We build greenhouse equipment to order, mostly one machine for one customer. Growers and a research institute that receive visitors want a patrol robot in the shape of a friendly white figure, which films the crop and measures the climate. Its neck and arms needn't move.

1. About ten a year. We must be able to remake any single piece as a spare years later.
2. Four cameras, two looking ahead and one to each side, 0.75 to 1.0 m above the floor. It also measures wind, carbon dioxide, humidity, temperature and light, and reports over the site's 5G network.
3. At most 500 mm wide and long and 1.2 m high, for narrow concrete aisles.
4. At most 40 kg, so that two people can lift it.
5. It must drive along a row with its face to the crop, and reach 0.35 m/s in any direction.
6. It must manage ramps of 5 degrees and sills of 5 mm.
7. Four hours' work on one charge. It charges itself at our existing dock for 24 V batteries: 4 A, with two sprung contacts 85 and 125 mm above the floor, one over the other.
8. An emergency stop at least 0.8 m up. A blow of 200 N on it mustn't lift a wheel.
9. Without power it stays put on the ramp, yet one person can still roll it away, even with flat batteries.
10. Visitors will lean on it. Head, arms and feet must each bear 200 N downward, and a level push of 100 N on the face shouldn't topple it.
11. Air up to 45 °C and very humid, drips from above, wet floors.
12. Batteries, computer and cameras can be changed without taking the figure off its base.
13. Parts for no more than €12,000 a robot, and no more than €8,000 for all tooling together.

## Design

**What a narrow aisle and leaning visitors ask**

I take 35 kg as the working mass, or 343 N. On a 5 degree ramp that pulls back with 30 N. Starting at 0.5 m/s² adds 17.5 N, and rolling resistance of about 3% adds 10 N, so the drive must give 58 N in whichever direction the robot travels. The other hard cases are hands: 200 N on stop, head, arm or foot, and a push on the face 856 mm up.

**Driving sideways while looking at the crop**

Two driven wheels with casters are the cheapest base, but they drive only where the figure faces. To film a row it would need a turning neck or a turn at every plant. Omni wheels let the whole figure slide along the row. Four of them need springs to keep all on the floor, and a fourth drive. Three always touch, so I use three, 120 degrees apart and 164 mm from the centre, in a drum with plates 400 mm across. The price is a narrow stance and 19 mm rollers that dislike sills.

**Keeping a tall figure on its feet**

The line between two wheels lies 82 mm from the centre, so a wheel lifts at 343 N × 0.082 m = 28 N m, or 33 N on the face. Four wheels at the same radius would reach 40 N m. Instead, three nylon skids stand between the wheels, 10 mm above the floor. When one lands, the robot bears about 42 N m toward a front quarter and 58 N m backward, by estimate.

Floor plate and deck are steel, 7.94 and 6.35 mm thick. In aluminium they would save about 8.5 kg, but a wheel would then lift at 21 N m, and steel is cheaper. Batteries and motors also lie in the drum.

The rear stop button points 65 degrees above the level. The line of a 200 N blow meets the floor 103 mm ahead of the front wheel: 181 N × 0.103 m = 19 N m, against about 55 from the weight. A 200 N load on top of a foot gives 21 N m against 28; on the toe's outer edge it gives 35, and a skid lands.

**Torque in the worst direction**

Straight ahead, the two rear wheels share the work. Sideways is worse: the front wheel gives two thirds of the thrust, 39 N at a radius of 63.5 mm, or 2.5 N m. A 24 V brushed motor with a 100 to 1 planetary gearbox gives 3 N m rated and 4.5 peak. At 60 rpm the slowest direction is 0.40 m/s.

The wheel runs on a 15 mm stainless axle between two 6902 bearings, so the gearbox carries torque and not the robot's weight. At peak, the 3 mm gearbox key bears on the axle with 1,125 N over 9 × 1.2 mm, or 104 MPa; stainless steel 303 yields at about 240.

**Stopped, but not stuck**

Each motor has a spring-applied brake that holds 3 N m at the wheel; the ramp asks 1.3. Two stop buttons, on the deck and behind the head, cut the motor rail and drop the brakes, while the computer stays on. Braking reaches at most 2.7 m/s², and a wheel lifts at about 3.8.

A held button below the rear stop lifts the brakes. It is fed ahead of the main switch, and also by three 9 V blocks, so it works with flat batteries. It gives the motors no power.

**A mast inside a thin figure**

The shell could carry the head, but warm plastic creeps and the seam would take every shove. A 30 mm aluminium profile carries the head instead, braced at its foot by two bent channels. The shell carries itself and the arms. It ends 4 mm below the head, and a collar with foam tape covers the gap.

**Shells and brackets for ten robots**

One injection mould for a body half would use up the tooling money. Hand-laid glass fibre needs only simple moulds, but hours of work and finishing on each shell. I vacuum form ABS with 3 mm walls: tray, two body halves, head bowl and face cover, over five one-sided moulds. That asks for 3 degrees of draft and a body parted at its widest plane; ribs bonded inside line up the seam.

Shapes that follow these curved shells, such as arms, collar and pedestal, are sintered nylon without tools. Flat plates and bent brackets are laser-cut. The drum's wall is 18 flat panels on ridged posts, which needs no rolling, and one panel can be replaced. Bearing blocks, motor plates, posts and the round plates' rims are milled, and axles and pillars turned.

**Drips, wet wheels and warm air**

Panels lap over a step in floor plate and deck and squeeze foam tape there. Guards over the wheels keep spray out of the drum, and channels under the motors lead to a drain. The climate sensors sit in their own duct behind the mouth, shut off from the head's warm air. A filtered 80 mm fan blows on the computer's fins, and the air leaves through the tray.

**Bought units, supply and leads**

Motors, wheels, scanners, cameras, computer, 5G router and wind sensor are bought. Two 12.8 V, 20 Ah lithium iron phosphate batteries in series hold 512 Wh. At an estimated 90 W, with 80% used, that is 4.5 hours. The dock meets two brass contacts that stand 5 mm proud of the rims.

Two scanners of 270 degrees cover each other's blind quarter. Leads rise from the drum through a gland and grommets, past two guides on the mast and through the neck. None crosses a moving joint.

**Assembly and service**

Drives go on the floor plate first, then posts and deck. Wheels come up from below, and their axles slide in from the side. Mast, tray and router follow; the body is lowered over the mast, the computer goes in through the back hatch, then the head goes on, and the hatch closes last.

A battery comes out by a door of three panels on four screws, after one plug and one clamp screw. The computer leaves by the hatch, and the cameras are reached behind the magnetic face panel. Lifting the body off means cutting the sealant bead on the tray.

**Check against the brief**

1. Ten a year, single spares: met; the five forming moulds must be kept.
2. Cameras: met, with the lenses at about 854 and 909 mm; the front pair looks ahead and 25 degrees up, as the face leans back. All five measurements and the 5G link are fitted.
3. Size: met, about 452 wide, 434 long and 1,040 mm high; point 10 takes width and length to 500.
4. Mass: met by estimate, 35 kg; the ballast of point 10 must stop at 40 on the scales.
5. Any direction at 0.35 m/s: met, 0.40 at the slowest.
6. Ramp: met, 2.5 of 3 N m; at 40 kg a start takes 2.8, for which the motors have 4.5 at peak. Sill: to be tested. Head on, the rollers climb only about 3 mm, so the robot must turn 30 degrees for 5 mm.
7. Four hours: met by calculation, 4.5. Dock contacts: met, 85 and 125 mm; docking by itself is to be tested. The 4 A suit the 5 A fuse, but the batteries need about 29 V behind their charging diode: whether the dock gives that must be asked of the buyer, and its charger changed if not.
8. Stop: height met, its seat is 921 mm up. The blow: met along the button's axis and straight down; missed for blows flatter than about 55 degrees from behind, or about 70 from a side, where 200 N would lift a wheel. Before release it needs a stem that stands clear of head and wind sensor, folds away from a flat blow at under 23 N (28 N m / 1.2 m), and trips the stop as it folds.
9. Holding the ramp: met, 3 against 1.3 N m, or 1.4 at 40 kg. Rolling it by hand: to be tested; I expect some 22 N, or 25 at 40 kg.
10. 200 N on head, arms and feet: strength to be tested. 100 N on the face: missed; pushed straight back, it falls at about 68 N (58 N m / 0.856 m), and in its weakest direction at under 50. Holding 100 N needs 86 N m, a lever of 250 mm, and supports that far out would stand 50 mm beyond the drum, where people trip on them. Before release, the head must therefore come down 90 mm, which leaves the front cameras at 764, and the tray and skids all round must widen to the 500 mm allowed, with ballast to 40 kg: 77 N m / 392 N = 0.20 m, which leaves 50 mm of the 250 for leaning and touch strips. The skids need (250 − 82) mm × tan 5° = 15 mm of clearance for ramps, the contacts must reach the dock within those 500 mm, and a push test must confirm the stance.
11. Humidity, drips and heat: to be tested.
12. Service: met; the computer passes the hatch's window with 1.5 mm to spare at each side.
13. Cost: not shown for either limit; before release, the parts list must be priced against €12,000, and the five moulds with any other tooling against €8,000. Formed shells, printed small pieces, steel plates, flat panels and brushed motors serve it.

Two more weak spots: there is no bumper, so ahead and to the sides nothing above or below the scanners' plane is sensed before it is touched, and only the map keeps the robot from drops. Before release, touch strips within the 500 mm and downward sensors must cut the motor rail, the latter so early that the robot stands still before a wheel reaches an edge. None of the changes asked for here and in points 8 and 10 is in the model yet: it still has the higher head, the narrower tray and skids, the lower skid clearance and the old dock contacts, and it lacks the folding stem, ballast, touch strips and downward sensors.

design.py (build123d, millimetres) builds the pieces and their assembly, and ends with product, the parts list, where each made piece names the folder of its shop programs. Its other words: bodies: what moves as one, the first standing still; joins: how the copies of a body hold; joints: a tree, each at 0 in the pose drawn; rolls: how it runs on the floor; cables: drawn only; order: each copy with the way it comes from, and how far; show: about six seconds of the product at work; along: threaded on before the wire is fixed; in_place: wound, tied or threaded where it sits; yearly: how many are made in a year; spec: the ratings, loads, sizes and flows of such a product; drives: what moves each axis. Part 1 of 4:

FILE: design.py
"""Greenhouse inspection robot: a white figure with four cameras and climate sensors, on a three-wheel omni base. It faces -y; its own left is +x."""

import functools
import math

from build123d import *


# Stock
PLATE = 4.76
BRACKET = 2.28
SHEET = 1.52
BEND_R = 2.5
WALL = 3  # formed shells
RIB = 8  # ABS ribs and rings that are bonded into the shells
DRAFT = 3
GLUE = 0.2  # bond line
TRIM = 0.1  # a trimmed rim stops so far short of what it meets
LEAN = math.tan(math.radians(DRAFT))
PITCH = {2: 0.4, 3: 0.5, 4: 0.7, 5: 0.8}  # ISO metric coarse
CLEAR = {2: 2.4, 3: 3.4, 4: 4.5, 5: 5.5}  # ISO 273 medium
SINK = {3: 6.8, 4: 9}  # ISO 10642 heads
CLINCH = {4: (5.4, 7.9), 5: (6.4, 8.7)}  # shank and body of self-clinching nuts
INSERT_D = 5  # M4 heat-set insert
STANDOFF_D = 4.2  # M3 self-clinching standoff
SMALL_PILOT = (0.85, 9)  # radius and depth for 2.2 tapping screws
LARGE_PILOT = (1.4, 14)  # and for 3.5

# Drum
DRUM_D = 400
FLOOR_Z = 37
FLOOR_T = 7.94
FLOOR_TOP = FLOOR_Z + FLOOR_T
POST_L = 120
DECK_Z = FLOOR_TOP + POST_L
DECK_T = 6.35
DECK_TOP = DECK_Z + DECK_T
RIM_ROUND = 2  # both edges of floor plate and upper plate
DECK_ROUND = 1.5
FLOOR_BREAK = 0.4  # under the floor plate, where fingers meet its slots and open holes
REBATE = 3  # round floor plate and deck: the panels lap over its step, and what runs down them lands below the floor
DRUM_GASKET = (1.5, 1)  # foam on that step: free, and squeezed by the panels
SUMP = (20, 120)  # a channel under each motor, as deep as the rebate: width, length
SUMP_DRAIN = 12  # where they meet, far from the wheels' splash
DRAIN_PLUG = (18, 8, 0.3)  # head and its height, oversize in the hole
DRAIN_PLUG_WAYS = (8, 4)  # down it, and across its head
FACETS = 18
FACET_R = 194  # to the inside of a panel
FACET_HALF = 180 / FACETS
PANEL = (68, 125)
PANEL_SCREWS = (57, 106)
PANEL_Z = FLOOR_TOP + POST_L / 2
POST_W = 20
POST_T = 8
POST_RIDGE = 4.2  # outside the post's end screws
POST_R = FACET_R / math.cos(math.radians(FACET_HALF)) - POST_RIDGE
DOOR_ANGLES = (60, 180, 300)  # at each, three panels on two short posts come off as one, by four screws, and a battery or the drive board slides out
DOOR_PLAY = 0.5  # above and below a door's posts
POST_ANGLES = [door + k * FACET_HALF for door in DOOR_ANGLES for k in (3, 5, 7, 9)]
DOOR_POST_ANGLES = [door + k * FACET_HALF for door in DOOR_ANGLES for k in (-1, 1)]
POST_THREAD = (11, 14)  # tapped and drilled depth
SWITCH_ANGLE = 260
SWITCH_AT = (14, -7)  # on its panel
SWITCH_HOLE = 12.2
SWITCH_KEY = (1.6, 0.8)  # in the hole, for the bush's keyway
FUSE_AT = (-3, 38)  # inside the same panel
FUSE_SCREWS = [(-14, 0), (14, 0)]
CHARGE_ANGLE = 180  # charging contacts at the rear
CHARGE_T = 3
CONTACT_PITCH = 40
CONTACT_D = 22
CONTACT_H = 8  # stands proud of the plates' rims
CONTACT_EDGE = 1
CONTACT_STUD = 12
CONTACT_RELIEF = (3.8, 2)
CONTACT_NUTS = (4.7, 2.5)  # the ring terminal lies between them
RANGER_ANGLES = {"left ranger": 160, "right ranger": 200}  # they square the robot to its dock, and watch below the rear scanner
RANGER_AT = (0, 20)  # on its panel
RANGER = (22, 4, 18, 28)  # head and its height, M18 x 1 barrel and its length
RANGER_HOLE = 18.4
PLAIN_ANGLES = [a for a in range(0, 360, 360 // FACETS) if a not in (SWITCH_ANGLE, CHARGE_ANGLE, *RANGER_ANGLES.values())]

# Omni wheels
DRIVES = {"front": 0, "left": 120, "right": 240}
WHEEL_D = 127
AXLE_Z = WHEEL_D / 2
WHEEL_R = 164  # from the middle of the robot
WHEEL_HUB = (30, 20)
WHEEL_SLOT = (129, 22)
ROLLERS = 16
ROLLER_D = 19
ROLLER_L = 15
ROLLER_PIN = 4
ROLLER_R = (WHEEL_D - ROLLER_D) / 2
GUARD = (65, WHEEL_SLOT[1], 2)  # keeps what a wheel carries up out of the drum: radius and width inside, wall
GUARD_HOOD = (8, 0.3)  # laps over each bearing block against splash: length, play
GUARD_EAR = (12, 3)
GUARD_SCREWS = 148

# Skids between the wheels: they clear a sill and the foot of a 5 degree ramp, and land when a push lifts a wheel
SKIDS = {60: 148, 180: 180, 300: 148}  # angle and radius
SKID = (78, 28)
SKID_GAP = 10  # above the ground
SKID_TAPER = 8
SKID_ROUND = 5
SKID_SCREWS = [(-22, 0), (22, 0)]
SKID_SEAT = (9.5, 9)  # counterbore, and what is left under the head

# Wheel drives, along the axle from the middle outward
MOTOR_R = 134  # the gearbox's face
MOTOR_PLATE_T = 6.5
MOTOR_PLATE_SCREWS = [(-21, 8), (21, 8)]
MOTOR_PILOT = 22.02
MOTOR_SCREW_SEAT = (6.35, 3)  # recess, open to the bore, and what is left under the head
SPIGOT = (27.98, 2.4)  # centres the gearbox in the bearing's seat, and shuts the bearing in
BRACKET_R = MOTOR_R + MOTOR_PLATE_T
BRACKET_BLOCK = (54, 12, 42)  # wide, thick, between its screws
BLOCK_R = 176
OUTER_BLOCK = (44, 10, 32)  # passes between two posts; it has no dowels, and lines itself up on its bearing before it is tightened
BLOCK_FOOT = AXLE_Z - FLOOR_TOP  # below the axle
BLOCK_TOP = 20
BLOCK_CORNER = 8
BLOCK_BORE = 24
BLOCK_THREAD = (9.5, 11)
BRACKET_DOWELS = 24
DOWEL_D = 3
DOWEL_L = 10
DOWEL_DEPTH = 6.5
DOWEL_FIT = 3.02
DOWEL_SLOT = 4  # for the second dowel: takes up the error of their pitch
BEARING = (15, 28, 7)  # 6902-2RS
BEARING_RING = 19.2
BEARING_R = 143  # the inner one
BEARING_FLOAT = 0.2  # the wheel's end play
SHAFT_R = 141
SHAFT_D = 14.985  # g6: slides through wheel and inner bearing
SHAFT_JOURNAL = 15.005  # k5, in the outer bearing
SHAFT_L = BLOCK_R + BEARING[2] - SHAFT_R
SHAFT_COLLAR = (18, BLOCK_R - WHEEL_R - WHEEL_HUB[1] / 2)
SHAFT_BORE = (8.03, 15.5, 16.5)  # for the gearbox shaft: reamed size, reamed and drilled depth
SHAFT_KEYWAY = (3.02, 5.4, 12)  # in that bore, DIN 6885: width, from the axis, length
CHIP_HOLE = 4  # where that keyway runs out
KEY = (12, 5, 3)  # DIN 6885 A: length, width, depth in the shaft
KEY_R = 167
KEY_PLAY = 0.2  # lengthwise
SPACER = (15.08, BLOCK_BORE - 0.4, WHEEL_R - WHEEL_HUB[1] / 2 - BEARING_R - BEARING[2])  # lies in the bracket's bore while the shaft is out
SPACER_NOSE = (19, 0.5)  # bears on the inner ring only
EDGE = 0.5  # lead-in

# Gear motor 36 mm, 24 V, 100 to 1, with a spring-applied brake and an encoder on its tail
MOTOR_D = 36
MOTOR_GEAR = 39.5
MOTOR_CAN = 57
MOTOR_BRAKE = 16
MOTOR_ENCODER = (32, 10)
MOTOR_TAIL = MOTOR_GEAR + MOTOR_CAN + MOTOR_BRAKE + MOTOR_ENCODER[1]
MOTOR_BOSS = (22, 2.5)
MOTOR_SHAFT = (8, 20)
MOTOR_KEY = (12, 3, 1.8)  # as KEY
MOTOR_KEY_AT = 12  # from the gearbox's face
MOTOR_PCD = 28
MOTOR_THREAD = 7
MOTOR_HOLES = [(MOTOR_PCD / 2 * math.cos(math.radians(a)), MOTOR_PCD / 2 * math.sin(math.radians(a))) for a in (45, 135, 225, 315)]

# Batteries, between the motors
BATTERY = (151, 98, 95)
BATTERY_ANGLES = (60, 300)
BATTERY_R = 119
BATTERY_SOCKET = (20, 14, 10)  # on the lid, its mouth toward the door
SOCKET_AT = (52, -28)
XT60 = (15.5, 8, 7, 12)  # the plug: wide, thick, inside its socket, outside it
XT60_PITCH = 7.2
XT60_GRIP = 0.04
CHOCK = (40, 20, 22)  # long, foot, high
CHOCK_SCREWS = [(12, -11), (12, 11)]
CHOCK_NUT = 14.5  # up its back
STRAP_W = 30
STRAP_R = 112
STRAP_SCREWS = 180
STRAP_L = 198
STRAP_PLAY = 1.3  # the strap stays on the floor plate, and the battery slides through it between three felt pads
FELT = (20, 1.5)
CLAMP = (30, 113)
CLAMP_TONGUE = (20, 4.5)
CLAMP_SLOT = (22, 8)  # in the floor plate; the foam holds the tongue against its outer side
CLAMP_PLAY = 0.1
CLAMP_HOLE = 5
PAD = (28, 70, 6)  # foam, on the clamp
PAD_SQUEEZED = 4.2
STANDBY = (88, 56, 26)  # under the deck: it lifts the brakes when the batteries are flat
STANDBY_Y = 112
STANDBY_SCREWS = [(-50, 0), (50, 0)]
STANDBY_DRAWER = (83, 19, 2)  # its front, toward the rear door

# Drive board, in the rear third of the drum
BOARD_T = 1.6
BOARD_CORNER = 3
DRIVE_BOARD = (160, 96)
DRIVE_BOARD_Y = 119
DRIVE_BOARD_HOLES = [(x, y) for x in (-75, 0, 75) for y in (-43, 43)]
DRIVE_BOARD_HOLE = 3.2
DRIVE_BOARD_LIFT = 12
DRIVE_PLUGS = {"front": (20, -41), "left": (52, -41), "right": (-18, -41), "battery": (-68, 20), "switch": (-49, 20), "charge": (-63, 41), "converter": (-68, -20),
               "stop": (-16, 4), "bus": (-50, -41), "left ranger": (73, 16), "right ranger": (73, -2), "standby": (73, -18)}

# On the deck
SCANNER = (52, 52, 34)
SCANNER_Y = -164
SCANNER_TURNS = (0, 180)  # each covers the other's blind quarter
SCANNER_HOOD = (36, 29, 38)
SCANNER_SCREWS = [(-19, 0), (19, 0)]
SCANNER_PLUG_Z = 18
CONVERTER = (70, 76, 62)
CONVERTER_AT = (14, -22)
CONVERTER_SCREWS = [(x, y) for x in (-25, 25) for y in (-28, 28)]
GLAND = 8
STOP_AT = (122, 38)
STOP_HOLE = 22.3  # IEC 60947-5-1
STOP_NOTCH = (3.2, 24.1)  # keeps the button from turning: its width, and across hole and notch
STOP_SEAT = 44  # under the deck, as deep as the rebate: the button takes a panel of 6 at most
DUCT_AT = (74, 15)  # main harness
FEED_AT = (-125, -35)  # 12 V feed
GROMMET = (30, 37, 0.6)  # hole, flange, oversize in the hole
BUSH_LEADS = [(5, 270), (4, 30), (4, 150)]  # in the gland and in a grommet: each lead's diameter, and its angle
BUSH_RING = 5  # their radius
BUSH_PLAY = 0.1  # the rubber closes on them
DECK_GLAND = (25, 15, 30, 30)  # M25 x 1.5 thread and its length, across flats, high
DECK_GLAND_HOLE = 25.2
DECK_GLAND_SEAL = (18, 14)  # across, high
DECK_GLAND_NUT = (32, 6)
CLIPS = [(152, 32, 0), (20, 66, 90), (-100, 78, 150)]  # x, y and turn of the battery leads' clips under the deck
CLIP = (4, 10, 1.2, 10, 15)  # bore, width, band, from the lead to the screw and to the end
PILLAR_D = 14
PILLAR_L = 83
PILLAR_THREAD = (14, 17)
PILLARS = [(160, -60), (105, 112), (-105, 112), (-160, -60)]
STAY_D = 6
STAY_THREAD = (8, 10)
STAY_R = 188
STAY_ANGLES = (84, 156, 204, 276)
UPPER_Z = DECK_TOP + PILLAR_L
UPPER_TOP = UPPER_Z + PLATE
PLINTH_LIFT = 10
PLINTH_SEAT = 25  # across its spacers and washers, which spread the figure's load over the tray
PLINTH_NOSE = 8  # of its spacers: the screws clamp metal to metal
PLINTH_HOLE = 9  # lets the plastic grow in the heat

# Plinth: the blue tray under the figure
PLINTH_Z = UPPER_TOP + PLINTH_LIFT
PLINTH_H = 23
PLINTH_HALF = 204  # at the parting; the sides lean in fore and aft
PLINTH_FRONT = 179
PLINTH_REAR = 181
PLINTH_SIDE = 140  # where its sides end behind
PLINTH_CORNER = 40
PLINTH_EDGE = 4
PLINTH_WINDOW = (190, 150, 20)
PLINTH_FEED = 30
LOBE_Y = 164  # the lobes under the feet
LOBE_R = 64
LOBE_BLEND = 25
RIM_GAP = 1  # between tray and body
BEAD = (6, 2.5)  # the white seam on the tray's rim: how deep it fills that gap, and how high it stands
SOLE_W = 20
SOLE_SCREWS = [(165, -197), (177, 112), (-177, 112), (-165, -197)]

# Body: rows of (z, half width, half depth, share of the plinth's outline)
BODY_Z = PLINTH_Z + WALL
NECK_Z = 692
NECK = (82.5, 69.5)  # straight, so that it slides in the head's collar
NECK_GAP = 4  # under the head: room for the shell's tolerance of 2, the mast's of 0.3, and 0.7 of growth in the heat
NECK_GASKET = (5, 4, 2.8)  # foam round the neck: wide, free, and squeezed by the collar
COLLAR = [(680, 0, 0), (684, 0.2, 0), (688, 1.4, 0.3), (692, 4.5, 0.8), (697, 11, 1.5)]  # rows of (z, flare to the sides, flare fore and aft)
COLLAR_WALL = 2
COLLAR_LEAD_IN = (1.2, 2.5)
CHEST_ROWS = (550, 660)  # finer sections under the arms
TORSO = [(254, 181, 155, 1), (268, 181, 155, 1), (280, 181, 155, 1), (288, 181, 155, 1), (292, 181, 155, 0.99), (296, 181, 155, 0.93), (301, 182, 155, 0.7),
         (306, 183, 156, 0.43), (313, 184, 157, 0.21), (324, 187, 160, 0.07), (342, 191, 164, 0.01), (366, 195, 168, 0), (392, 197, 170, 0), (418, 195, 168, 0),
         (444, 191, 164, 0), (472, 182, 157, 0), (500, 168, 145, 0), (530, 151, 131, 0), (560, 134, 116, 0), (590, 118, 102, 0), (618, 105, 91, 0), (642, 95, 81, 0),
         (660, 89, 75, 0), (672, 85, 71.5, 0), (682, *NECK, 0), (691, *NECK, 0), (700, *NECK, 0), (710, *NECK, 0)]
FOOT_ROOT = Vector(131, -90, 288)  # each foot grows from here
FOOT_HALF = 60
FOOT_LENGTH = 129
FOOT_H = 60
FOOT_INSTEP = 7  # degrees
FOOT_BLEND = 0.18  # share of its size over which it flows into the belly
BODY_JOINT = 0.16  # bond line between the halves
SEAM_RIB = (342, 660, 14)  # from, to, depth

# Service hatch in the back, which an arm, the router and the computer pass. Its fan blows on the computer, and the air leaves by the plinth's window
HATCH_Y = 128
HATCH_Z = 415
HATCH_POCKET = (190, 140, 40)
HATCH_DRAFT = 15
HATCH = (178, 128, 34)
HATCH_T = 5
HATCH_WINDOW = (140, 100, 20)
HATCH_SCREWS = [(x, y) for x in (-79, 79) for y in (-30, 30)]
HATCH_GASKET = (146, 110, 25, 3)  # its middle line, and its free thickness
HATCH_GROOVE = (5, 2)
HATCH_FAN = (80, 25, 76.4, 35, 71.5, 4.3)  # side, depth, bore, hub, between its holes, their size
FAN_SEAT = 5  # inside the hatch
GRILLE = (8, 2)  # pitch and bar
HOOD = (88, 90, 26, 2)  # over the fan's mouth, open below: wide, high and deep inside, wall
FILTER = (88, 88, 6)
FILTER_RAIL = (3, 70, 5.5)  # wide, long, above the hatch

# Arms: rows of (way from the shoulder, half thickness across, half thickness fore and aft)
SHOULDER = (64, 0, 674)
ARM_OUT = 41  # from the upright
ARM_FORWARD = 6
ARM = [(0, 13, 26), (30, 17, 31), (70, 19, 32), (110, 21, 32), (150, 25, 33), (182, 28, 34), (202, 28, 33), (217, 24, 28), (227, 17, 20), (233, 9, 10), (235, 3, 3)]
ARM_HOLLOW = [(95, 9, 22), (120, 16, 28), (150, 22, 30), (182, 25, 31), (202, 25, 30), (215, 21, 25), (224, 15, 18), (230, 7, 8)]
ARM_BLEND = (16, 8, 110)  # where it flows into the shoulder: spread fore and aft, height, length
# y, z of its rim over the shoulder, which ends in a land of 1 mm and is faired with filler
ARM_RIM = [(-43, 654), (-33, 665), (-22, 672), (-6, 672), (10, 670), (24, 664), (35, 653), (41, 641), (43, 630), (43, 620)]
ARM_DRAIN = (8, 12)  # lets the powder out, square through the face that is bonded to the body: across, deep from the body's inside
ARM_DRAIN_AT = (-7, 580)  # y, z
ARM_SCREW_HOLE = 4
ARM_SCREWS = [(-17, 632), (14, 632)]  # y, z

# Mast and shelf
MAST = 30  # slot 8 profile
MAST_SLOT = (8.2, 2.1, 16.5, 9)  # opening, lip, width and depth of the groove
MAST_CORE = 6.8
MAST_HOLES = [(x, y) for x in (-11.6, 11.6) for y in (-11.6, 11.6)]
MAST_THREAD = 14
MAST_L = NECK_Z - PLATE - UPPER_TOP
CHEEK = (130, 70, 30)  # long, high, flange
CHEEK_BOLTS = (18, 52)  # heights
CHEEK_FOOT_SCREWS = (18, 48)  # from the mast's face, fore and aft
CHEEK_TOP_SCREWS = (18, 9)
SHELF_Z = UPPER_TOP + CHEEK[1]
SHELF_TOP = SHELF_Z + BRACKET
SHELF = [(48, -24), (48, 37), (76, 37), (76, 115)]
COMPUTER = (116, 94, 56)  # upright behind the mast, its fins and all its sockets toward the hatch
COMPUTER_LEDGE = (20, 40)  # the sockets stand on one at each side of the fins: wide, high
COMPUTER_FINS = (9, 5, 12)  # pitch, gap, depth
COMPUTER_SCREWS = [(x, y) for x in (-63, 63) for y in (-30, 30)]
COMPUTER_PLATE = [(140, 76), (MAST, 126)]  # a cross
COMPUTER_PLATE_SCREWS = [(0, -54), (0, 54)]
ROUTER = (120, 80, 30)
ROUTER_Y = 72
ROUTER_SCREWS = [(x, y) for x in (-67, 67) for y in (-25, 25)]
EAR_T = 2  # mounting ears of computer and router
EAR_RIM = 5.5
NECK_PLATE = (142, 128)
NECK_CLAMP = (128, 110, 22)
NECK_SCREWS = [(x, y) for x in (-42, 42) for y in (-42, 42)]
NECK_WAYS = [(-34, 0), (34, 0)]
NECK_WAY_D = 32
NECK_GROMMET = (25, 31, 2)  # hole in the clamp, flange and its thickness
NECK_LEAD_D = 4
NECK_LEADS = [(5.5 * math.cos(math.radians(a)), 5.5 * math.sin(math.radians(a))) for a in (60, 180, 300)]  # in a grommet
HEAD_DRAIN = (0, 79)  # where the head's floor overhangs the neck
DRAIN_D = 4
GUIDE = (32, 26, 5)  # holds the head's leads beside the mast
GUIDE_FOOT = (16, 24)
GUIDE_EYE = (16, 5)  # opening, and the slit that lets the leads in
GUIDE_Z = 540

# Head, in the frame of the face: x across, y up the face, z out of it
FACE_CENTRE = (0, -42, 856)
FACE_TILT = 25
FACE = Plane(FACE_CENTRE, x_dir=(1, 0, 0), z_dir=(0, -math.cos(math.radians(FACE_TILT)), math.sin(math.radians(FACE_TILT))))
SEAM = 36  # between face cover and bowl
# rows of (depth, half width, top, bottom, fullness above, fullness below)
HEAD = [(0, 159, 150, 143, 2.9, 2.9), (1, 163, 154, 147, 2.9, 2.9), (4, 168, 158, 151, 2.9, 2.9), (9, 171, 160, 154, 2.9, 2.9), (14, 172.6, 161, 155.6, 2.9, 2.86),
        (20, 174, 161.7, 157, 2.9, 2.8), (28, 175.2, 162.4, 158.6, 2.9, 2.75), (36, 176, 163, 160, 2.9, 2.7), (48, 177.2, 163.9, 161.8, 2.9, 2.66)]
BOWL = [(14, 178, 165, 162, 2.9, 2.7), (36, 176, 163, 160, 2.9, 2.7), (58, 174, 160, 158, 2.9, 2.55), (82, 172, 156, 155, 2.8, 2.35), (106, 168, 148, 150, 2.7, 2.2),
        (130, 158, 135, 141, 2.6, 2.1), (154, 141, 116, 128, 2.5, 2.1), (175, 118, 93, 110, 2.4, 2.1), (191, 90, 67, 87, 2.3, 2.1), (202, 60, 41, 62, 2.2, 2.1),
        (207, 36, 20, 43, 2.1, 2), (209, 16, 4, 26, 2, 2)]
HEAD_WIDEST = -20  # below the middle of the face
RECESS = (262, 188, 8)
RECESS_DEPTH = 19
RECESS_DRAFT = 6
RECESS_EDGE = 3.5
FACE_PANEL = (255, 181, 5)
FACE_PANEL_T = 3
FACE_PANEL_CLIP = 12  # off its lower corners
FACE_SCREWS = [(x, y) for x in (-105, 105) for y in (-68, 68)]  # behind the panel
MAGNETS = [(-116, -60), (116, -60), (0, 30)]  # hold the panel; a push on its lower edge tips it about the lower two, and its top stands out 15 mm to be gripped
MAGNET_D = 6
KEEPER = (10, 3)  # steel discs on the panel's back
PANEL_LEVEL = KEEPER[1] - RECESS_DEPTH
EYE_PITCH = 125
EYES = [(-EYE_PITCH / 2, 0), (EYE_PITCH / 2, 0)]
EYE_D = 54  # its bezel
EYE_BEZEL = (51, 12)  # where the dome rises from it: across, behind the face
EYE_RING = (34, 3.5, 0.6)  # a step in the dome: across, behind the face, deep
EYE_LENS = (18, 13, 1)  # the rim round the glass, level with the face: across, bore, high
EYE_GLASS = (15, 1)
EYE_HOLLOW = (48, 18, 4)  # across at the flange and at the camera's lens, and the wall before it
EYE_SEAT = RECESS_DEPTH + WALL + TRIM  # the flange is bonded behind the recess
EYE_FLANGE = (66, 2)
EYE_WINDOW = 55
EYE_PLAY = 0.5  # in the panel
VENT_D = 5
VENT_SINK = 8.5
MOUTH_Y = -125
MOUTH = [(30 * (k - 1.5), MOUTH_Y) for k in range(4)]
MESH = (104, 14, GLUE)  # keeps out drops and insects
BROW = (0, 125)
RING_Z = -SEAM - RIB / 2  # seam ring and what it carries
RING_WINDOW = (316, 288, 125)
RING_SCREWS = [(x, y) for x in (-138, 138) for y in (-70, 70)]
RING_LUG = 20
FACE_GASKET = (3, 2.2)  # foam round the ring's front half: free, and squeezed by the face cover
CHIN_DRAIN = -27  # ahead of the ring
CAMERA_PLATE = (296, 160, 12)
CAMERA_PLATE_Z = RING_Z + RIB
CAMERA_WINDOWS = [(0, 56, 110), (-112, 36, 90), (112, 36, 90)]  # x, width, height
CAMERA = (40, 18)  # side, depth
CAMERA_SCREWS = [(x, y) for x in (-17, 17) for y in (-17, 17)]
CAMERA_LENS = (14, 26)
EAR_AT = (88, -63)  # up the face, out of it
EAR_SEAT = 128
EAR_TIP = 178
EAR_REACH = 190  # beyond the head's side
EAR_D = 24
EAR_HOLE = 25
EAR_SADDLE = 40
EAR_SCREWS = [(x, y) for x in (-15, 15) for y in (-15, 15)]
EAR_SEAL = (26, 2)  # O-ring under the flange
EAR_GROOVE = (30.2, 1.5)
EAR_RIBS = 24
DUCT = (116, 29.2, 27.2)  # behind the mouth
DUCT_Y = -122
DUCT_Z = -WALL - GLUE - DUCT[2]
DUCT_WALL = 3
WEEPS = [(-36, -28), (-20, -28), (28, 28)]  # spouts from the duct to the open air: x in the duct, and at the chin
WEEP_D = 2
WEEP_Z = DUCT_WALL + 1.2
SPOUT = (6, 24)  # square, and its length before it is fitted to the chin
CHIN_WEEP = 2.5
FAN = (25, 10, 22.6, 14, 20, 2.8)  # as HATCH_FAN
FAN_PLAY = 0.2
FAN_NOTCH = (3, 6)  # for its lead; sealed with silicone
PROBE = (12, 18, 12)  # across, inside the duct, behind it
PROBE_X = -42
CLIMATE_BOARD = (88, 28)
CLIMATE_X = 14
CLIMATE_HOLES = [(x, y) for x in (-40, 40) for y in (-10, 10)]
CLIMATE_HOLE = 2.7
CLIMATE_PLUGS = {"probe": (-28, -8), "fan": (-15, -8), "light": (-2, -8), "wind": (13, -8), "bus": (27, -8)}
POD_AT = (0, 162, 921)  # the rear stop button, where a standing person strikes it from above
POD_AIM = 65  # above the level: a blow of 200 N gives 19 N m about the front wheel, against 55 of the robot's weight
POD = (74, 56, 4)  # wide, deep, top
POD_L = 100
POD_WAY = 46
POD_SCREWS = (-28, 28)
RELEASE_AT = (0, 174, 815)  # the button that lifts the brakes, low on the pod
RELEASE_BOSS = (36, 66, 3)  # across, up to the pod, top
RELEASE_WAYS = (16.2, 28, 18)  # in that top, round the nut, in the head
CROWN_Y = 96
CROWN_Z = 988
CROWN_D = 68
CROWN_LEVELS = (16, 28, 52)  # top of the base, of the slot and of the cap
CROWN_SCREWS = [(20 * math.cos(math.radians(a)), 20 * math.sin(math.radians(a))) for a in (90, 210, 330)]
PEDESTAL_D = 62
PEDESTAL_SCREWS = (-21, 21)
PEDESTAL_WAY = 10
PEDESTAL_ACCESS = 7  # to the wind sensor's screws, from inside the head

# Bought units
HEADS = {"ISO7380": {3: (5.7, 1.65), 4: (7.6, 2.2), 5: (9.5, 2.75)}, "ISO10642": {3: (6.72, 1.86), 4: (8.96, 2.48)},
         "ISO4762": {2: (3.8, 2), 3: (5.5, 3), 4: (7, 4), 5: (8.5, 5)}, "TAPPING": {2.2: (4.2, 1.83), 3.5: (6.6, 2.9)}}
WHEEL_WEB = (124, 10)  # the star between the rollers
RIVET = (4.5, 1, 58)  # heads on its spokes: across, high, from the axle
STOP_BODY = (29.5, 11, 22, 13)  # collar and its height, barrel and its length
STOP_HEAD = (30, 19, 39, 18)  # mushroom and its height, its top, stem
STOP_TRAVEL = 5
STOP_NUT = (29, 6, 2)  # across, high, below the collar
STOP_CONTACTS = (19.7, 38, 47)
BUTTON_BODY = (18, 2, 16, 15, 33)  # head and its height, M16 x 1 barrel and its length, depth over the tabs
BUTTON_CAP = (12, 2.8, 0.3)  # across, high, proud of the head
BUTTON_TRAVEL = 2.5
BUTTON_NUT = (18, 3)
SWITCH_CASE = (29, 17.5, 20)
SWITCH_BUSH = 12
SWITCH_PIVOT = 7.8
SWITCH_TILT = 13
SWITCH_LEVER = (5, 15)
SWITCH_KNOB = (9, 9, 25)  # across, from and to along the lever
SWITCH_TABS = (-9.5, 0)
SWITCH_TAB_L = 8
FUSE_CASE = (38, 14, 20)
FUSE_TABS = (-10, 10)
RING_TERMINAL = (5.3, 8, 0.75)  # hole, ring, thickness
BARREL = (3.3, 4.8)
SLEEVE = (4.3, 10)
SLEEVE_FROM = 7
CONVERTER_OUTLETS = [(-28, 24), (-12, 44), (6, 44), (24, 24)]  # y, z on its right side
CONVERTER_INLET = (32, 48)
COMPUTER_PORTS = {name: (side, 18 * (2 - row)) for side, names in ((1, ("left eye", "left ear", "scanner", "drives", "router")), (-1, ("right eye", "right ear", "sensors", "fan", "power")))
                  for row, name in enumerate(names)}  # side, above its middle
ROUTER_PORTS = {"computer": (1, -8), "power": (-1, -8), "scanner": (-1, -28)}  # side, y
LEAD_LANE = 114  # the computer's leads run forward so far out, clear of the aerials
SOCKET = (2, 16, 12)  # stands out, wide, high
PLUG = 4  # where a lead leaves a board's or a motor's plug
PLUG_ROOM = 52  # from a socket of computer or router to the lead's first corner: a booted plug, and the bend
AERIAL = (10, 150, 85, 8)  # across, long, x, y
EAR_CAMERA = (22, 16)  # housing behind the flange
LIGHT_SENSOR = (14, 12)
WASHER = (5.3, PLINTH_SEAT, 1.5)  # M5 penny washer
CABLE_BEND = 3.2  # diameters
# Machine screws have a locking patch, and those through floor plate and deck are set in sealant
SCREWS = {"Block screw": "ISO7380 M5x16", "Gearbox screw": "ISO4762 M3x8", "Motor plate screw": "ISO4762 M4x16", "Guard screw": "ISO7380 M4x8",
          "Strap screw": "ISO7380 M4x6", "Clamp screw": "ISO7380 M4x16", "Board screw": "ISO4762 M3x6", "Standoff screw": "ISO7380 M3x12", "Post screw": "ISO10642 M4x16",
          "Panel screw": "ISO7380 M3x8", "Scanner screw": "ISO4762 M3x12", "Converter screw": "ISO4762 M4x12", "Pillar screw": "ISO4762 M5x16", "Stay screw": "ISO7380 M3x12",
          "Plinth screw": "ISO4762 M5x30", "Mast screw": "ISO4762 M4x16", "Cheek foot screw": "ISO7380 M5x10", "Slot screw": "ISO4762 M5x8",
          "Shelf screw": "ISO4762 M4x8", "Computer screw": "ISO4762 M4x8", "Sole screw": "ISO7380 M4x10", "Arm screw": "TAPPING 3.5x13", "Hatch screw": "ISO7380 M4x16",
          "Neck plate screw": "ISO10642 M4x16", "Neck screw": "ISO4762 M5x16", "Ring screw": "ISO4762 M4x10", "Eye screw": "ISO4762 M2x6",
          "Face screw": "ISO10642 M3x10", "Ear screw": "TAPPING 2.2x9.5", "Crown screw": "ISO4762 M3x8", "Pedestal screw": "TAPPING 3.5x13", "Pod screw": "TAPPING 3.5x13",
          "Climate screw": "TAPPING 2.2x9.5", "Fan screw": "TAPPING 3.5x32", "Fuse screw": "ISO7380 M3x6", "Clip screw": "ISO7380 M4x8", "Skid screw": "ISO4762 M5x16",
          "Standby screw": "ISO7380 M4x8"}

UP = (Align.CENTER, Align.CENTER, Align.MIN)
DOWN = (Align.CENTER, Align.CENTER, Align.MAX)


# ---------------------------------------------------------------- places and features

def around(angle, across, radius, z=0):
    """A point at that radius from the middle, turned from the front toward +x."""
    return Vector(across, -radius, z).rotate(Axis.Z, angle)


def radial(angle, radius, z=AXLE_Z):
    """A frame whose z points outward and whose y points up."""
    return Rot(0, 0, angle) * Pos(0, -radius, z) * Rot(90, 0, 0)


def moved(points, x=0, y=0):
    return [(px + x, py + y) for px, py in points]


def corners(size):
    return [(x * size[0] / 2, y * size[1] / 2) for x in (-1, 1) for y in (-1, 1)]


def in_plan(points):
    return [(p.X, p.Y) for p in points]


def on_face(x, y, z):
    return FACE.from_local_coords((x, y, z))


def holes(points, d, z=0):
    with Locations(*[(x, y, z) for x, y in points]):
        Hole(d / 2)


def sunk_holes(places, size, depth=None):
    with Locations(*places):
        CounterSinkHole(CLEAR[size] / 2, SINK[size] / 2, depth, counter_sink_angle=90)


def tapped_holes(places, size, tapped, drilled):
    with Locations(*places):
        Hole(size / 2, tapped)
        Hole((size - PITCH[size]) / 2, drilled)


def stop_hole():
    with BuildSketch() as hole:
        Circle(STOP_HOLE / 2)
        Rectangle(STOP_NOTCH[0], STOP_NOTCH[1] - STOP_HOLE / 2, align=(Align.CENTER, Align.MIN))
    return hole.sketch


FLIP = Rot(180, 0, 0)
POSTS = in_plan(around(a, 0, POST_R) for a in POST_ANGLES)
STAYS = in_plan(around(a, 0, STAY_R) for a in STAY_ANGLES)
BLOCK_SCREW_HOLES = in_plan(around(a, s * pitch / 2, r + thick / 2) for a in DRIVES.values() for r, (_, thick, pitch) in ((BRACKET_R, BRACKET_BLOCK), (BLOCK_R, OUTER_BLOCK)) for s in (-1, 1))
DOWEL_HOLES = in_plan(around(a, s * BRACKET_DOWELS / 2, BRACKET_R + BRACKET_BLOCK[1] / 2) for a in DRIVES.values() for s in (-1, 1))
GUARD_HOLES = in_plan(around(a, s * GUARD_SCREWS / 2, WHEEL_R) for a in DRIVES.values() for s in (-1, 1))
STRAP_HOLES = in_plan(around(a, s * STRAP_SCREWS / 2, STRAP_R) for a in BATTERY_ANGLES for s in (-1, 1))
BAYS = [Rot(0, 0, angle) * Pos(0, -BATTERY_R, FLOOR_TOP) for angle in BATTERY_ANGLES]
CLAMP_R = BATTERY_R + BATTERY[1] / 2 + PAD_SQUEEZED
FLOOR_CHOCKS = [bay * Pos(0, BATTERY[1] / 2) * Rot(0, 0, 90) for bay in BAYS]
DECK_CHOCKS = [bay * Pos(0, BATTERY_R - CLAMP_R, POST_L) * Rot(0, 0, 90) * FLIP for bay in BAYS]
FLOOR_CHOCK_HOLES, DECK_CHOCK_HOLES = (in_plan((chock * Pos(x, y)).position for chock in chocks for x, y in CHOCK_SCREWS) for chocks in (FLOOR_CHOCKS, DECK_CHOCKS))
DECK_STOP = Pos(STOP_AT) * Rot(0, 0, BATTERY_ANGLES[0])
CLIP_PLACES = [Pos(x, y, DECK_Z) * Rot(0, 0, turn) * FLIP for x, y, turn in CLIPS]
CLIP_HOLES = in_plan((place * Pos(CLIP[3], 0)).position for place in CLIP_PLACES)
BOARD_HOLES = moved(DRIVE_BOARD_HOLES, 0, DRIVE_BOARD_Y)
SUMP_ENDS = in_plan(around(a, 0, SUMP[1]) for a in DRIVES.values())
SKID_PLACES = [Rot(0, 0, angle) * Pos(0, -radius, FLOOR_Z) * FLIP for angle, radius in SKIDS.items()]
SKID_HOLES = in_plan((skid * Pos(x, y)).position for skid in SKID_PLACES for x, y in SKID_SCREWS)
STANDBY_HOLES = moved(STANDBY_SCREWS, 0, STANDBY_Y)
SCANNERS = [Rot(0, 0, turn) * Pos(0, SCANNER_Y, DECK_TOP) for turn in SCANNER_TURNS]
SCANNER_HOLES = in_plan((scanner * Pos(x, y)).position for scanner in SCANNERS for x, y in SCANNER_SCREWS)
BUSHES = {"duct": Pos(DUCT_AT), "feed": Pos(FEED_AT) * Rot(0, 0, 180)}
FLOOR_TAPPED = STRAP_HOLES + FLOOR_CHOCK_HOLES + GUARD_HOLES
DECK_TAPPED = CLIP_HOLES + DECK_CHOCK_HOLES + STANDBY_HOLES
CONVERTER_HOLES = moved(CONVERTER_SCREWS, *CONVERTER_AT)
CHEEK_FOOT_HOLES = corners((MAST + 2 * CHEEK_FOOT_SCREWS[0], 2 * CHEEK_FOOT_SCREWS[1]))
CHEEK_TOP_HOLES = corners((MAST + 2 * CHEEK_TOP_SCREWS[0], 2 * CHEEK_TOP_SCREWS[1]))
SHELF_NUTS = moved(ROUTER_SCREWS, 0, ROUTER_Y)
EYE_SCREW_HOLES = [p for eye in EYES for p in moved(CAMERA_SCREWS, *eye)]
CONTACTS = [(0, -CONTACT_PITCH / 2), (0, CONTACT_PITCH / 2)]
HATCH_FRAME = Location(Plane((0, HATCH_Y, HATCH_Z), x_dir=(-1, 0, 0), z_dir=(0, 1, 0)))
IN_HEAD = FACE.location.inverse()
CROWN = Pos(0, CROWN_Y, CROWN_Z)
POD_TOP = Pos(POD_AT) * Rot(POD_AIM - 90, 0, 0)
RELEASE = Pos(RELEASE_AT) * Rot(-90, 0, 0)
CHIN = Pos(0, -BOWL[0][3], CHIN_DRAIN) * Rot(90, 0, 0)  # in the head, z outward
CHIN_WEEPS = [CHIN * Pos(x, DUCT_Z + WEEP_Z - CHIN_DRAIN) for x in sorted({x for _, x in WEEPS})]
ARM_FRAME = Pos(SHOULDER) * Rot(-ARM_FORWARD, 0, 0) * Rot(0, 180 - ARM_OUT, 0)


def ear_frame(side):
    """In the head: on an ear camera's seat, z outward."""
    return Location(Plane((side * EAR_SEAT, *EAR_AT), x_dir=(0, 1, 0), z_dir=(side, 0, 0)))


def post_screw_places():
    """In a post: where the screws of the two panels enter, z outward."""
    across = FACET_R * math.tan(math.radians(FACET_HALF)) - PANEL_SCREWS[0] / 2
    return [Pos(0, -POST_RIDGE, (POST_L + up * PANEL_SCREWS[1]) / 2) * Rot(0, 0, side * FACET_HALF) * Pos(side * across, 0, 0) * Rot(90, 0, 0) for side in (-1, 1) for up in (-1, 1)]


# ---------------------------------------------------------------- the figure's outer forms

def hull(rings, inset=0, closed=True):
    """A loft through rings of points, sunk by inset square to its surface. Open rings are closed by a chord."""
    wires, last = [], len(rings) - 1
    for k, ring in enumerate(rings):
        points, count, rise = [], len(ring), 0
        before, after = rings[max(k - 1, 0)], rings[min(k + 1, last)]
        for i, point in enumerate(ring):
            along = ring[(i + 1) % count] - ring[i - 1] if closed else ring[min(i + 1, count - 1)] - ring[max(i - 1, 0)]
            back, ahead = point - before[i], after[i] - point
            up = back * (ahead.length / back.length) + ahead * (back.length / ahead.length) if 0 < k < last else back + ahead
            normal = along.cross(up).normalized()
            points.append(point - normal * inset)
            rise += normal.Z / count
        if k in (0, last):  # the ends stay flat
            points = [Vector(p.X, p.Y, ring[0].Z - inset * round(rise)) for p in points]
        curve = Edge.make_spline(points, periodic=closed, parameters=list(range(count + closed)))
        wires.append(Wire([curve] if closed else [curve, Edge.make_line(points[-1], points[0])]))
    return Solid.make_loft(wires)


def oval(z, half, top, bottom, above=2, below=2, widest=0, count=48):
    """A ring at height z. Fullness 2 is an ellipse, 3 a rounded square."""
    ring = []
    for k in range(count):
        c, s = math.cos(2 * math.pi * (k / count - 0.25)), math.sin(2 * math.pi * (k / count - 0.25))
        power, high = (above, top - widest) if s > 0 else (below, bottom + widest)
        r = (abs(c) ** power + abs(s) ** power) ** (-1 / power)
        ring.append(Vector(half * r * c, widest + high * r * s, z))
    return ring


def between(rows, steps):
    """The rows with further ones on a smooth curve between them. steps(row) is the number of parts for the gap after that row."""
    out = []
    for k, (a, b) in enumerate(zip(rows, rows[1:])):
        before, after, parts = rows[max(k - 1, 0)], rows[min(k + 2, len(rows) - 1)], steps(a)
        rate = lambda p, q, i: (q[i] - p[i]) / (q[0] - p[0]) * (b[0] - a[0])
        for t in (i / parts for i in range(parts)):
            out.append([(1 + 2 * t) * (1 - t) ** 2 * a[i] + t * (1 - t) ** 2 * rate(before, b, i) + t * t * (3 - 2 * t) * b[i] + t * t * (t - 1) * rate(a, after, i) for i in range(len(a))])
    return out + [rows[-1]]


def plinth_corner(y, radius):
    """The centre of an arc that rounds the plinth's left side."""
    return Vector(PLINTH_HALF - abs(y) * LEAN - radius / math.cos(math.radians(DRAFT)), y)


def plinth_drains():
    """Under the gap between tray and body, at the four corners that overhang the drum"""
    inset = WALL + DRAIN_D / 2
    left = [plinth_corner(y, radius) + Vector(radius - inset, 0).rotate(Axis.Z, turn) for y, radius, turn in ((-LOBE_Y, LOBE_R, -90), (PLINTH_SIDE - PLINTH_CORNER, PLINTH_CORNER, 45))]
    return [(side * p.X, p.Y) for p in left for side in (-1, 1)]


def plinth_sketch(inset=0):
    """The plinth from above: a lobe under each foot, and a bowed back."""
    lobe, corner, blend = LOBE_R - inset, PLINTH_CORNER - inset, LOBE_BLEND + inset
    front, rear, heel_y = PLINTH_FRONT - inset, PLINTH_REAR - inset, PLINTH_SIDE - PLINTH_CORNER
    toe, heel = plinth_corner(-LOBE_Y, LOBE_R), plinth_corner(heel_y, PLINTH_CORNER)
    hollow = Vector(toe.X - math.sqrt((lobe + blend) ** 2 - (front + blend - LOBE_Y) ** 2), -front - blend)
    bow = (heel.X ** 2 + (rear - heel_y) ** 2 - corner ** 2) / (2 * (rear - heel_y - corner))
    with BuildSketch() as outline:
        with BuildLine():
            back = RadiusArc((0, rear), heel + (heel - Vector(0, rear - bow)).normalized() * corner, bow)
            flank = RadiusArc(back @ 1, heel + Vector(corner, 0).rotate(Axis.Z, DRAFT), corner)
            edge = Polyline(flank @ 1, plinth_corner(0, inset), toe + Vector(lobe, 0).rotate(Axis.Z, -DRAFT))
            tip = ThreePointArc(edge @ 1, toe + (0, -lobe), toe + (hollow - toe).normalized() * lobe)
            notch = RadiusArc(tip @ 1, (hollow.X, -front), -blend)
            Line(notch @ 1, (0, -front))
            mirror(about=Plane.YZ)
        make_face()
    return outline.sketch


def plinth_form(inset=0):
    with BuildPart() as form:
        with BuildSketch(Plane.XY.offset(inset)) as floor:
            add(plinth_sketch(inset * (1 - LEAN)))
        extrude(floor.sketch, amount=2 * PLINTH_H, taper=-DRAFT)
        fillet(form.edges().group_by(Axis.Z)[0], PLINTH_EDGE - inset)
    return form.part


def with_foot(point):
    """A point of the belly, raised onto the foot where that stands out: a round toe, and an instep that fades behind the parting."""
    root = Vector(math.copysign(FOOT_ROOT.X, point.X), max(point.Y, FOOT_ROOT.Y), FOOT_ROOT.Z)
    way, instep, reach = point - root, FOOT_LENGTH / FOOT_HALF - 1, 1
    for _ in range(3):
        y = root.Y + way.Y * reach
        run = abs(y) + max(y, 0) ** 2 / 15 + FOOT_ROOT.Y
        half, high = max(FOOT_HALF - run * LEAN, 1), max(FOOT_H - max(run * LEAN, run * math.tan(math.radians(FOOT_INSTEP))), 1)
        across, ahead = math.hypot(way.X / half, max(way.Z, 0) / high) + 1e-6, -way.Y / FOOT_HALF
        square = across ** 2 + ahead ** 2
        reach = 1 / across if ahead <= instep * across else (ahead * instep + math.sqrt(square - (across * instep) ** 2)) / square
    blend = FOOT_BLEND * min(max(way.Z / 25, 0.01), 1)
    return root + way * (max(1, reach) + max(blend - abs(reach - 1), 0) ** 2 / (4 * blend))


@functools.cache
def torso_rings(way):
    """Sections of the front (way -1) or rear (1) half, in which the plinth's outline flows into an ellipse."""
    count = 120 if way < 0 else 60
    rim = Wire([e for e in plinth_sketch(WALL + RIM_GAP).edges() if e.center().Y * way > 0])
    rim = [rim.position_at(k / count) for k in range(count + 1)]
    rim = rim if rim[0].X * way > 0 else rim[::-1]
    rings = []
    for z, half, deep, share in between(TORSO, lambda row: 3 if FOOT_ROOT.Z < row[0] < FOOT_ROOT.Z + FOOT_H + 16 else 2 if CHEST_ROWS[0] < row[0] < CHEST_ROWS[1] else 1):
        rings.append([])
        for k, edge in enumerate(rim):
            c, s = math.cos(math.pi * k / count), math.sin(math.pi * k / count)
            belly = Vector(way * (half - deep * s * LEAN) * c, way * deep * s)
            rings[-1].append(with_foot(belly + (edge - belly) * share + Vector(0, 0, z)))
    return rings


@functools.cache
def torso(way, inset=0):
    """One half of the body, which runs on past the parting with its draft."""
    past = lambda end, near: [end + Vector(math.copysign(LEAN, end.X), -way) * abs(near.Y) * k for k in (1, 2, 3)]
    return hull([past(ring[0], ring[1])[::-1] + ring + past(ring[-1], ring[-2]) for ring in torso_rings(way)], inset, closed=False)


@functools.cache
def chest(inset=0):
    """The body above the belly, in one."""
    return hull([front[:-1:4] + rear[:-1:2] for front, rear in zip(torso_rings(-1), torso_rings(1)) if front[0].Z > HATCH_Z], inset)


def neck_form(*rows):
    """A loft round the neck, through rows of (z, wider, deeper)."""
    turns = [math.radians(a) for a in range(0, 360, 6)]
    return hull([[Vector((NECK[0] + wider - NECK[1] * abs(math.sin(t)) * LEAN) * math.cos(t), (NECK[1] + deeper) * math.sin(t), z) for t in turns] for z, wider, deeper in rows])


def faired(point):
    """A point of the arm, in its frame, swept fore or aft round the chest: the further, the nearer it lies to it."""
    spread, height, length = ARM_BLEND
    place = (ARM_FRAME * Pos(point)).position
    low, high = next(rows for rows in zip(TORSO, TORSO[1:]) if rows[1][0] > place.Z)
    _, half, deep, _ = (a + (b - a) * (place.Z - low[0]) / (high[0] - low[0]) for a, b in zip(low, high))
    above = (math.hypot(place.X / half, place.Y / deep) - 1) * half
    sweep = spread * (1 - math.tanh(above / height)) * math.sin(math.pi * min(point.Z / length, 1)) ** 2 * point.Y / ARM[2][2]
    return (ARM_FRAME.inverse() * Rot(0, 0, math.degrees(sweep / half)) * Pos(place)).position


def pocket_form(size, draft, corner, grow):
    """A drafted pocket with its floor at z = -grow, larger by grow all round."""
    spread = grow * (1 / math.cos(math.radians(draft)) - math.tan(math.radians(draft)))
    with BuildPart() as form:
        with BuildSketch(Plane.XY.offset(-grow)):
            RectangleRounded(size[0] + 2 * spread, size[1] + 2 * spread, size[2] + spread)
        extrude(amount=45, taper=-draft)
        fillet(form.edges().group_by(Axis.Z)[0], corner + grow)
    return form.part


@functools.cache
def back_form(inset=0):
    """The rear half of the body with the hatch's pocket."""
    with BuildPart() as form:
        add(torso(1, inset))
        add(HATCH_FRAME * pocket_form(HATCH_POCKET, HATCH_DRAFT, WALL, inset), mode=Mode.SUBTRACT)
        fillet(form.faces().sort_by(SortBy.AREA).filter_by(GeomType.BSPLINE).filter_by(lambda f: f.inner_wires())[0].inner_wires()[0].edges(), 2 * WALL - inset)
    return form.part


def head_ring(depth, half, top, bottom, *fullness):
    return oval(-depth, half, top, bottom, *fullness, max(HEAD_WIDEST, (top - bottom) / 2 - bottom / 8))


@functools.cache
def head_form(part, inset=0):
    return hull([head_ring(*row) for row in between({"face": HEAD, "bowl": BOWL}[part], lambda row: 2 if row[0] > 1 else 1)[::-1]], inset)


def bowl_form(inset=0):
    """The back of the head, with the flat that stands on the neck."""
    with BuildPart() as form:
        add(head_form("bowl", inset))
        split(bisect_by=Plane(IN_HEAD * Pos(0, 0, NECK_Z + inset)), keep=Keep.TOP)
    return form.part


def face_form(inset=0):
    """The front of the head, with the recess."""
    shrink = RECESS_DEPTH * math.tan(math.radians(RECESS_DRAFT))
    with BuildPart() as form:
        add(head_form("face", inset))
        add(Pos(0, 0, -RECESS_DEPTH) * pocket_form((RECESS[0] - 2 * shrink, RECESS[1] - 2 * shrink, RECESS[2] - shrink), RECESS_DRAFT, 1, inset), mode=Mode.SUBTRACT)
        fillet(form.faces().filter_by(Plane.XY).sort_by(Axis.Z)[-1].inner_wires()[0].edges(), RECESS_EDGE - inset)
    return form.part

def on_wall(room, start, way):
    """Where a ray meets a shell's inside: a screw's place, with z pointing into the room."""
    point, normal = max(room.find_intersection_points(Axis(start, way)), key=lambda hit: hit[0].dot(Vector(way)))
    inward = normal * -math.copysign(1, normal.dot(Vector(way)))
    return Location(Plane(point + inward * 0.05, z_dir=inward))


@functools.cache
def arm_screw_places(side):
    return [on_wall(chest(WALL), (0, y, z), (side, 0, 0)) for y, z in ARM_SCREWS]


@functools.cache
def pedestal_screw_places():
    """In the head."""
    return [on_wall(head_form("bowl", WALL), (IN_HEAD * Pos(x, CROWN_Y, FACE_CENTRE[2])).position, FACE.to_local_coords(FACE.origin + Vector(0, 0, 1))) for x in PEDESTAL_SCREWS]


@functools.cache
def pod_screw_places():
    """In the head."""
    return [on_wall(head_form("bowl", WALL), (IN_HEAD * POD_TOP * Pos(x, 0)).position, (IN_HEAD * POD_TOP).z_axis.direction) for x in POD_SCREWS]


def gasket_outline():
    """What the face gasket lies on."""
    ring = head_ring(0, *[row + (ahead - row) * RIB / 4 / (HEAD[-2][0] - HEAD[-3][0]) for row, ahead in zip(HEAD[-2][1:], HEAD[-3][1:])])
    inward = [(after - before).normalized().rotate(Axis.Z, 90) for before, after in zip(ring[-1:] + ring, ring[1:] + ring[:1])]
    with BuildSketch() as outline:
        with BuildLine():
            Spline([p + way * (WALL + FACE_GASKET[1]) for p, way in zip(ring, inward)], periodic=True)
        make_face()
    return outline.sketch



def make_plinth():
    with BuildPart() as plinth:
        add(plinth_form())
        add(plinth_form(WALL), mode=Mode.SUBTRACT)
        split(bisect_by=Plane.XY.offset(PLINTH_H), keep=Keep.BOTTOM)
        with BuildSketch():
            RectangleRounded(*PLINTH_WINDOW)
        extrude(amount=WALL, mode=Mode.SUBTRACT)
        holes([FEED_AT], PLINTH_FEED)
        holes(PILLARS, PLINTH_HOLE)
        holes(SOLE_SCREWS, CLEAR[4])
        holes(plinth_drains(), DRAIN_D)
    return plinth.part


def make_plinth_bead():
    """Sheds what runs down the figure over the tray's rim."""
    deep, high = BEAD
    rim = Plane.XY.offset(PLINTH_Z + PLINTH_H)
    with BuildPart() as bead:
        add(Pos(0, 0, PLINTH_Z) * plinth_form(WALL))
        split(bisect_by=rim.offset(-deep))
        split(bisect_by=rim, keep=Keep.BOTTOM)
        with BuildSketch(rim) as top:
            add(plinth_sketch(-PLINTH_H * LEAN))
        extrude(top.sketch, amount=high, dir=(0, 0, 1))
        chamfer(bead.edges().group_by(Axis.Z)[-1], high - EDGE)
        for way in (-1, 1):
            add(torso(way).split(Plane.XZ, Keep.TOP if way < 0 else Keep.BOTTOM), mode=Mode.SUBTRACT)
    return bead.part


def body_half(way, form):
    with BuildPart() as half:
        add(form(0))
        with Locations((0, way * (150 + BODY_JOINT / 2), BODY_Z + TRIM)):
            Box(500, 300, NECK_Z - NECK_GAP - BODY_Z - TRIM, align=UP, mode=Mode.INTERSECT)
        add(form(WALL), mode=Mode.SUBTRACT)
        with Locations(*[place for side in (-1, 1) for place in arm_screw_places(side) if place.position.Y * way > 0]):
            Hole(ARM_SCREW_HOLE / 2, 2 * WALL)
    return half.part


def make_body_front():
    return body_half(-1, lambda inset: torso(-1, inset))


def make_body_rear():
    with BuildPart() as rear:
        add(body_half(1, back_form))
        with BuildSketch(Plane(HATCH_FRAME)):
            RectangleRounded(*HATCH_WINDOW)
            with Locations(*HATCH_SCREWS):
                Circle(CLEAR[4] / 2)
        extrude(amount=2 * WALL, both=True, mode=Mode.SUBTRACT)
    return rear.part


def make_sole_ring():
    # Dressed to fit and bonded into the body's rim; the plinth is screwed to it
    inset = 2 * WALL + RIM_GAP + GLUE
    with BuildPart() as ring:
        with BuildSketch() as flat:
            add(plinth_sketch(inset))
            add(plinth_sketch(inset + SOLE_W), mode=Mode.SUBTRACT)
        extrude(flat.sketch, amount=RIB)
        holes(SOLE_SCREWS, INSERT_D)
    return ring.part


def make_seam_rib():
    # Straddles the seam of the body's halves, and lines them up
    start, end, depth = SEAM_RIB
    edge = [ring[0] for ring in torso_rings(1)]
    slopes = [(point, (after - before).normalized()) for before, point, after in zip(edge, edge[1:], edge[2:]) if start <= point.Z <= end + 1]
    line = lambda inset: [(p.X - t.Z * inset, p.Z + t.X * inset) for p, t in slopes]
    with BuildPart() as rib:
        with BuildSketch():
            with BuildLine():
                outer, inner = Spline(line(WALL + 2 * GLUE)), Spline(line(WALL + depth))
                Line(outer @ 0, inner @ 0)
                Line(outer @ 1, inner @ 1)
            make_face()
        extrude(amount=RIB, dir=(0, 0, 1))
    return rib.part


def make_hatch_frame():
    with BuildPart() as frame:
        with BuildSketch():
            RectangleRounded(*HATCH)
            RectangleRounded(*HATCH_WINDOW, mode=Mode.SUBTRACT)
        extrude(amount=RIB)
        holes(HATCH_SCREWS, INSERT_D)
    return frame.part


def hatch_band(width):
    with BuildSketch() as band:
        for side, mode in ((1, Mode.ADD), (-1, Mode.SUBTRACT)):
            RectangleRounded(HATCH_GASKET[0] + side * width, HATCH_GASKET[1] + side * width, HATCH_GASKET[2] + side * width / 2, mode=mode)
    return band.sketch


def make_hatch():
    side, _, bore, _, pitch, _ = HATCH_FAN
    wide, high, deep, wall = HOOD
    with BuildPart() as hatch:
        with BuildSketch():
            RectangleRounded(*HATCH)
        extrude(amount=HATCH_T)
        extrude(hatch_band(HATCH_GROOVE[0]), amount=HATCH_GROOVE[1], mode=Mode.SUBTRACT)
        holes(HATCH_SCREWS, CLEAR[4])
        with BuildSketch():
            RectangleRounded(side, side, 3)
        extrude(amount=-FAN_SEAT)
        Cylinder(bore / 2 - 0.2, FAN_SEAT, align=DOWN, mode=Mode.SUBTRACT)
        with Locations(*corners((pitch, pitch))):
            Cylinder(LARGE_PILOT[0], 2 * (HATCH_T - 1.5), mode=Mode.SUBTRACT)
            Cylinder(LARGE_PILOT[0], FAN_SEAT, align=DOWN, mode=Mode.SUBTRACT)
        with BuildSketch():
            Circle(bore / 2 - 0.2)
            with GridLocations(GRILLE[0], 0, 8, 1):
                Rectangle(GRILLE[1], bore, mode=Mode.SUBTRACT)
        extrude(amount=HATCH_T, mode=Mode.SUBTRACT)
        with Locations((0, -high / 2, HATCH_T)):
            Box(wide + 2 * wall, high + wall, deep + wall, align=(Align.CENTER, Align.MIN, Align.MIN))
            fillet(hatch.faces().sort_by(Axis.Z)[-1].edges().sort_by(Axis.Y)[1:], 4 * wall)
            with BuildPart(mode=Mode.SUBTRACT) as inside:
                with Locations((0, -high / 2, HATCH_T)):
                    Box(wide, high, deep, align=(Align.CENTER, Align.MIN, Align.MIN))
                fillet(inside.faces().sort_by(Axis.Z)[-1].edges().sort_by(Axis.Y)[1:], 3 * wall)
            Box(wide, wall, wall, align=(Align.CENTER, Align.MIN, Align.MIN))  # the filter is pushed in over this lip
        with Locations(*[(s * (wide - FILTER_RAIL[0]) / 2, high / 2, HATCH_T + FILTER_RAIL[2]) for s in (-1, 1)]):
            Box(*FILTER_RAIL[:2], wall, align=(Align.CENTER, Align.MAX, Align.MIN))
    return hatch.part


@functools.cache
def make_left_arm():
    rings = lambda rows: [oval(way, across, deep, deep, count=32) for way, across, deep in between(rows, lambda row: 4 if row[0] < ARM_BLEND[2] else 2)]
    with BuildPart() as arm:
        add(ARM_FRAME * hull([[faired(point) for point in ring] for ring in rings(ARM)]))
        add(chest(-GLUE), mode=Mode.SUBTRACT)
        with BuildSketch(Plane.YZ):
            with BuildLine():
                Spline(ARM_RIM)
                Polyline(ARM_RIM[-1], (NECK[1], NECK_Z), (-NECK[1], NECK_Z), ARM_RIM[0])
            make_face()
        extrude(amount=DRUM_D / 2, dir=(1, 0, 0), mode=Mode.SUBTRACT)
        add(ARM_FRAME * hull(rings(ARM_HOLLOW)), mode=Mode.SUBTRACT)
        with Locations(on_wall(chest(WALL), (0, *ARM_DRAIN_AT), (1, 0, 0))):
            Hole(ARM_DRAIN[0] / 2, ARM_DRAIN[1])
        with Locations(*arm_screw_places(1)):
            Hole(*LARGE_PILOT)
    return arm.part


def make_right_arm():
    with BuildPart() as arm:
        add(mirror(make_left_arm(), Plane.YZ, mode=Mode.PRIVATE))
    return arm.part


def make_head_bowl():
    with BuildPart() as bowl:
        add(bowl_form())
        split(bisect_by=Plane.XY.offset(-SEAM - 2 * TRIM), keep=Keep.BOTTOM)
        add(bowl_form(WALL), mode=Mode.SUBTRACT)
        with Locations(*[IN_HEAD * Pos(x, y, NECK_Z) for x, y in NECK_SCREWS]):
            Hole(CLEAR[5] / 2, 2 * WALL)
        with Locations(*[IN_HEAD * Pos(x, y, NECK_Z) for x, y in NECK_WAYS]):
            Hole(NECK_WAY_D / 2, 2 * WALL)
        with Locations(IN_HEAD * Pos(*HEAD_DRAIN, NECK_Z)):
            Hole(DRAIN_D / 2, 2 * WALL)
        with Locations(IN_HEAD * POD_TOP):
            Hole(POD_WAY / 2, POD_L)
        with Locations(IN_HEAD * RELEASE):
            Hole(RELEASE_WAYS[2] / 2, BUTTON_BODY[4])
        with Locations(ear_frame(-1), ear_frame(1)):
            Cylinder(EAR_HOLE / 2, EAR_REACH - EAR_SEAT, align=UP, mode=Mode.SUBTRACT)
        with Locations(IN_HEAD * CROWN):
            Hole(PEDESTAL_WAY / 2, 50)
            with Locations(*CROWN_SCREWS):
                Hole(PEDESTAL_ACCESS / 2, 60)
        with Locations(*pedestal_screw_places(), *pod_screw_places()):
            Hole(ARM_SCREW_HOLE / 2, 2 * WALL)
    return bowl.part


def make_neck_collar():
    # Blends the head into the neck, and laps over it like a skirt
    inside = NECK_GASKET[2]
    outside, edge, mouth = inside + COLLAR_WALL, COLLAR[0][0], inside + COLLAR_LEAD_IN[0]
    with BuildPart() as collar:
        add(neck_form(*[(z, outside + wider, outside + deeper) for z, wider, deeper in COLLAR]))
        add(neck_form((edge, inside, inside), (COLLAR[-1][0], inside, inside)), mode=Mode.SUBTRACT)
        add(neck_form((edge, mouth, mouth), (edge + 2 * COLLAR_LEAD_IN[1], 2 * inside - mouth, 2 * inside - mouth)), mode=Mode.SUBTRACT)  # leads it over the foam
        add(FACE.location * bowl_form(-GLUE), mode=Mode.SUBTRACT)
    return collar.part


def make_face_cover():
    with BuildPart() as cover:
        add(face_form())
        split(bisect_by=Plane.XY.offset(-SEAM), keep=Keep.TOP)
        add(face_form(WALL), mode=Mode.SUBTRACT)
        with Locations(BROW, *MOUTH):
            CounterSinkHole(VENT_D / 2, VENT_SINK / 2, 2 * WALL, counter_sink_angle=90)
        with Locations(CHIN):
            Hole(DRAIN_D / 2, 4 * WALL)
        with Locations(*CHIN_WEEPS):
            Hole(CHIN_WEEP / 2, 4 * WALL)
        holes(EYES, EYE_WINDOW)
        holes(MAGNETS, MAGNET_D + 0.1)
        sunk_holes([(x, y, -RECESS_DEPTH) for x, y in FACE_SCREWS], 3, 2 * WALL)
    return cover.part


def make_face_panel():
    with BuildPart() as panel:
        with BuildSketch() as flat:
            Rectangle(*FACE_PANEL[:2])
            chamfer(flat.vertices().group_by(Axis.Y)[0], FACE_PANEL_CLIP)
            fillet(flat.vertices(), FACE_PANEL[2])
        extrude(amount=FACE_PANEL_T)
        holes(EYES, EYE_D + 2 * EYE_PLAY)
    return panel.part
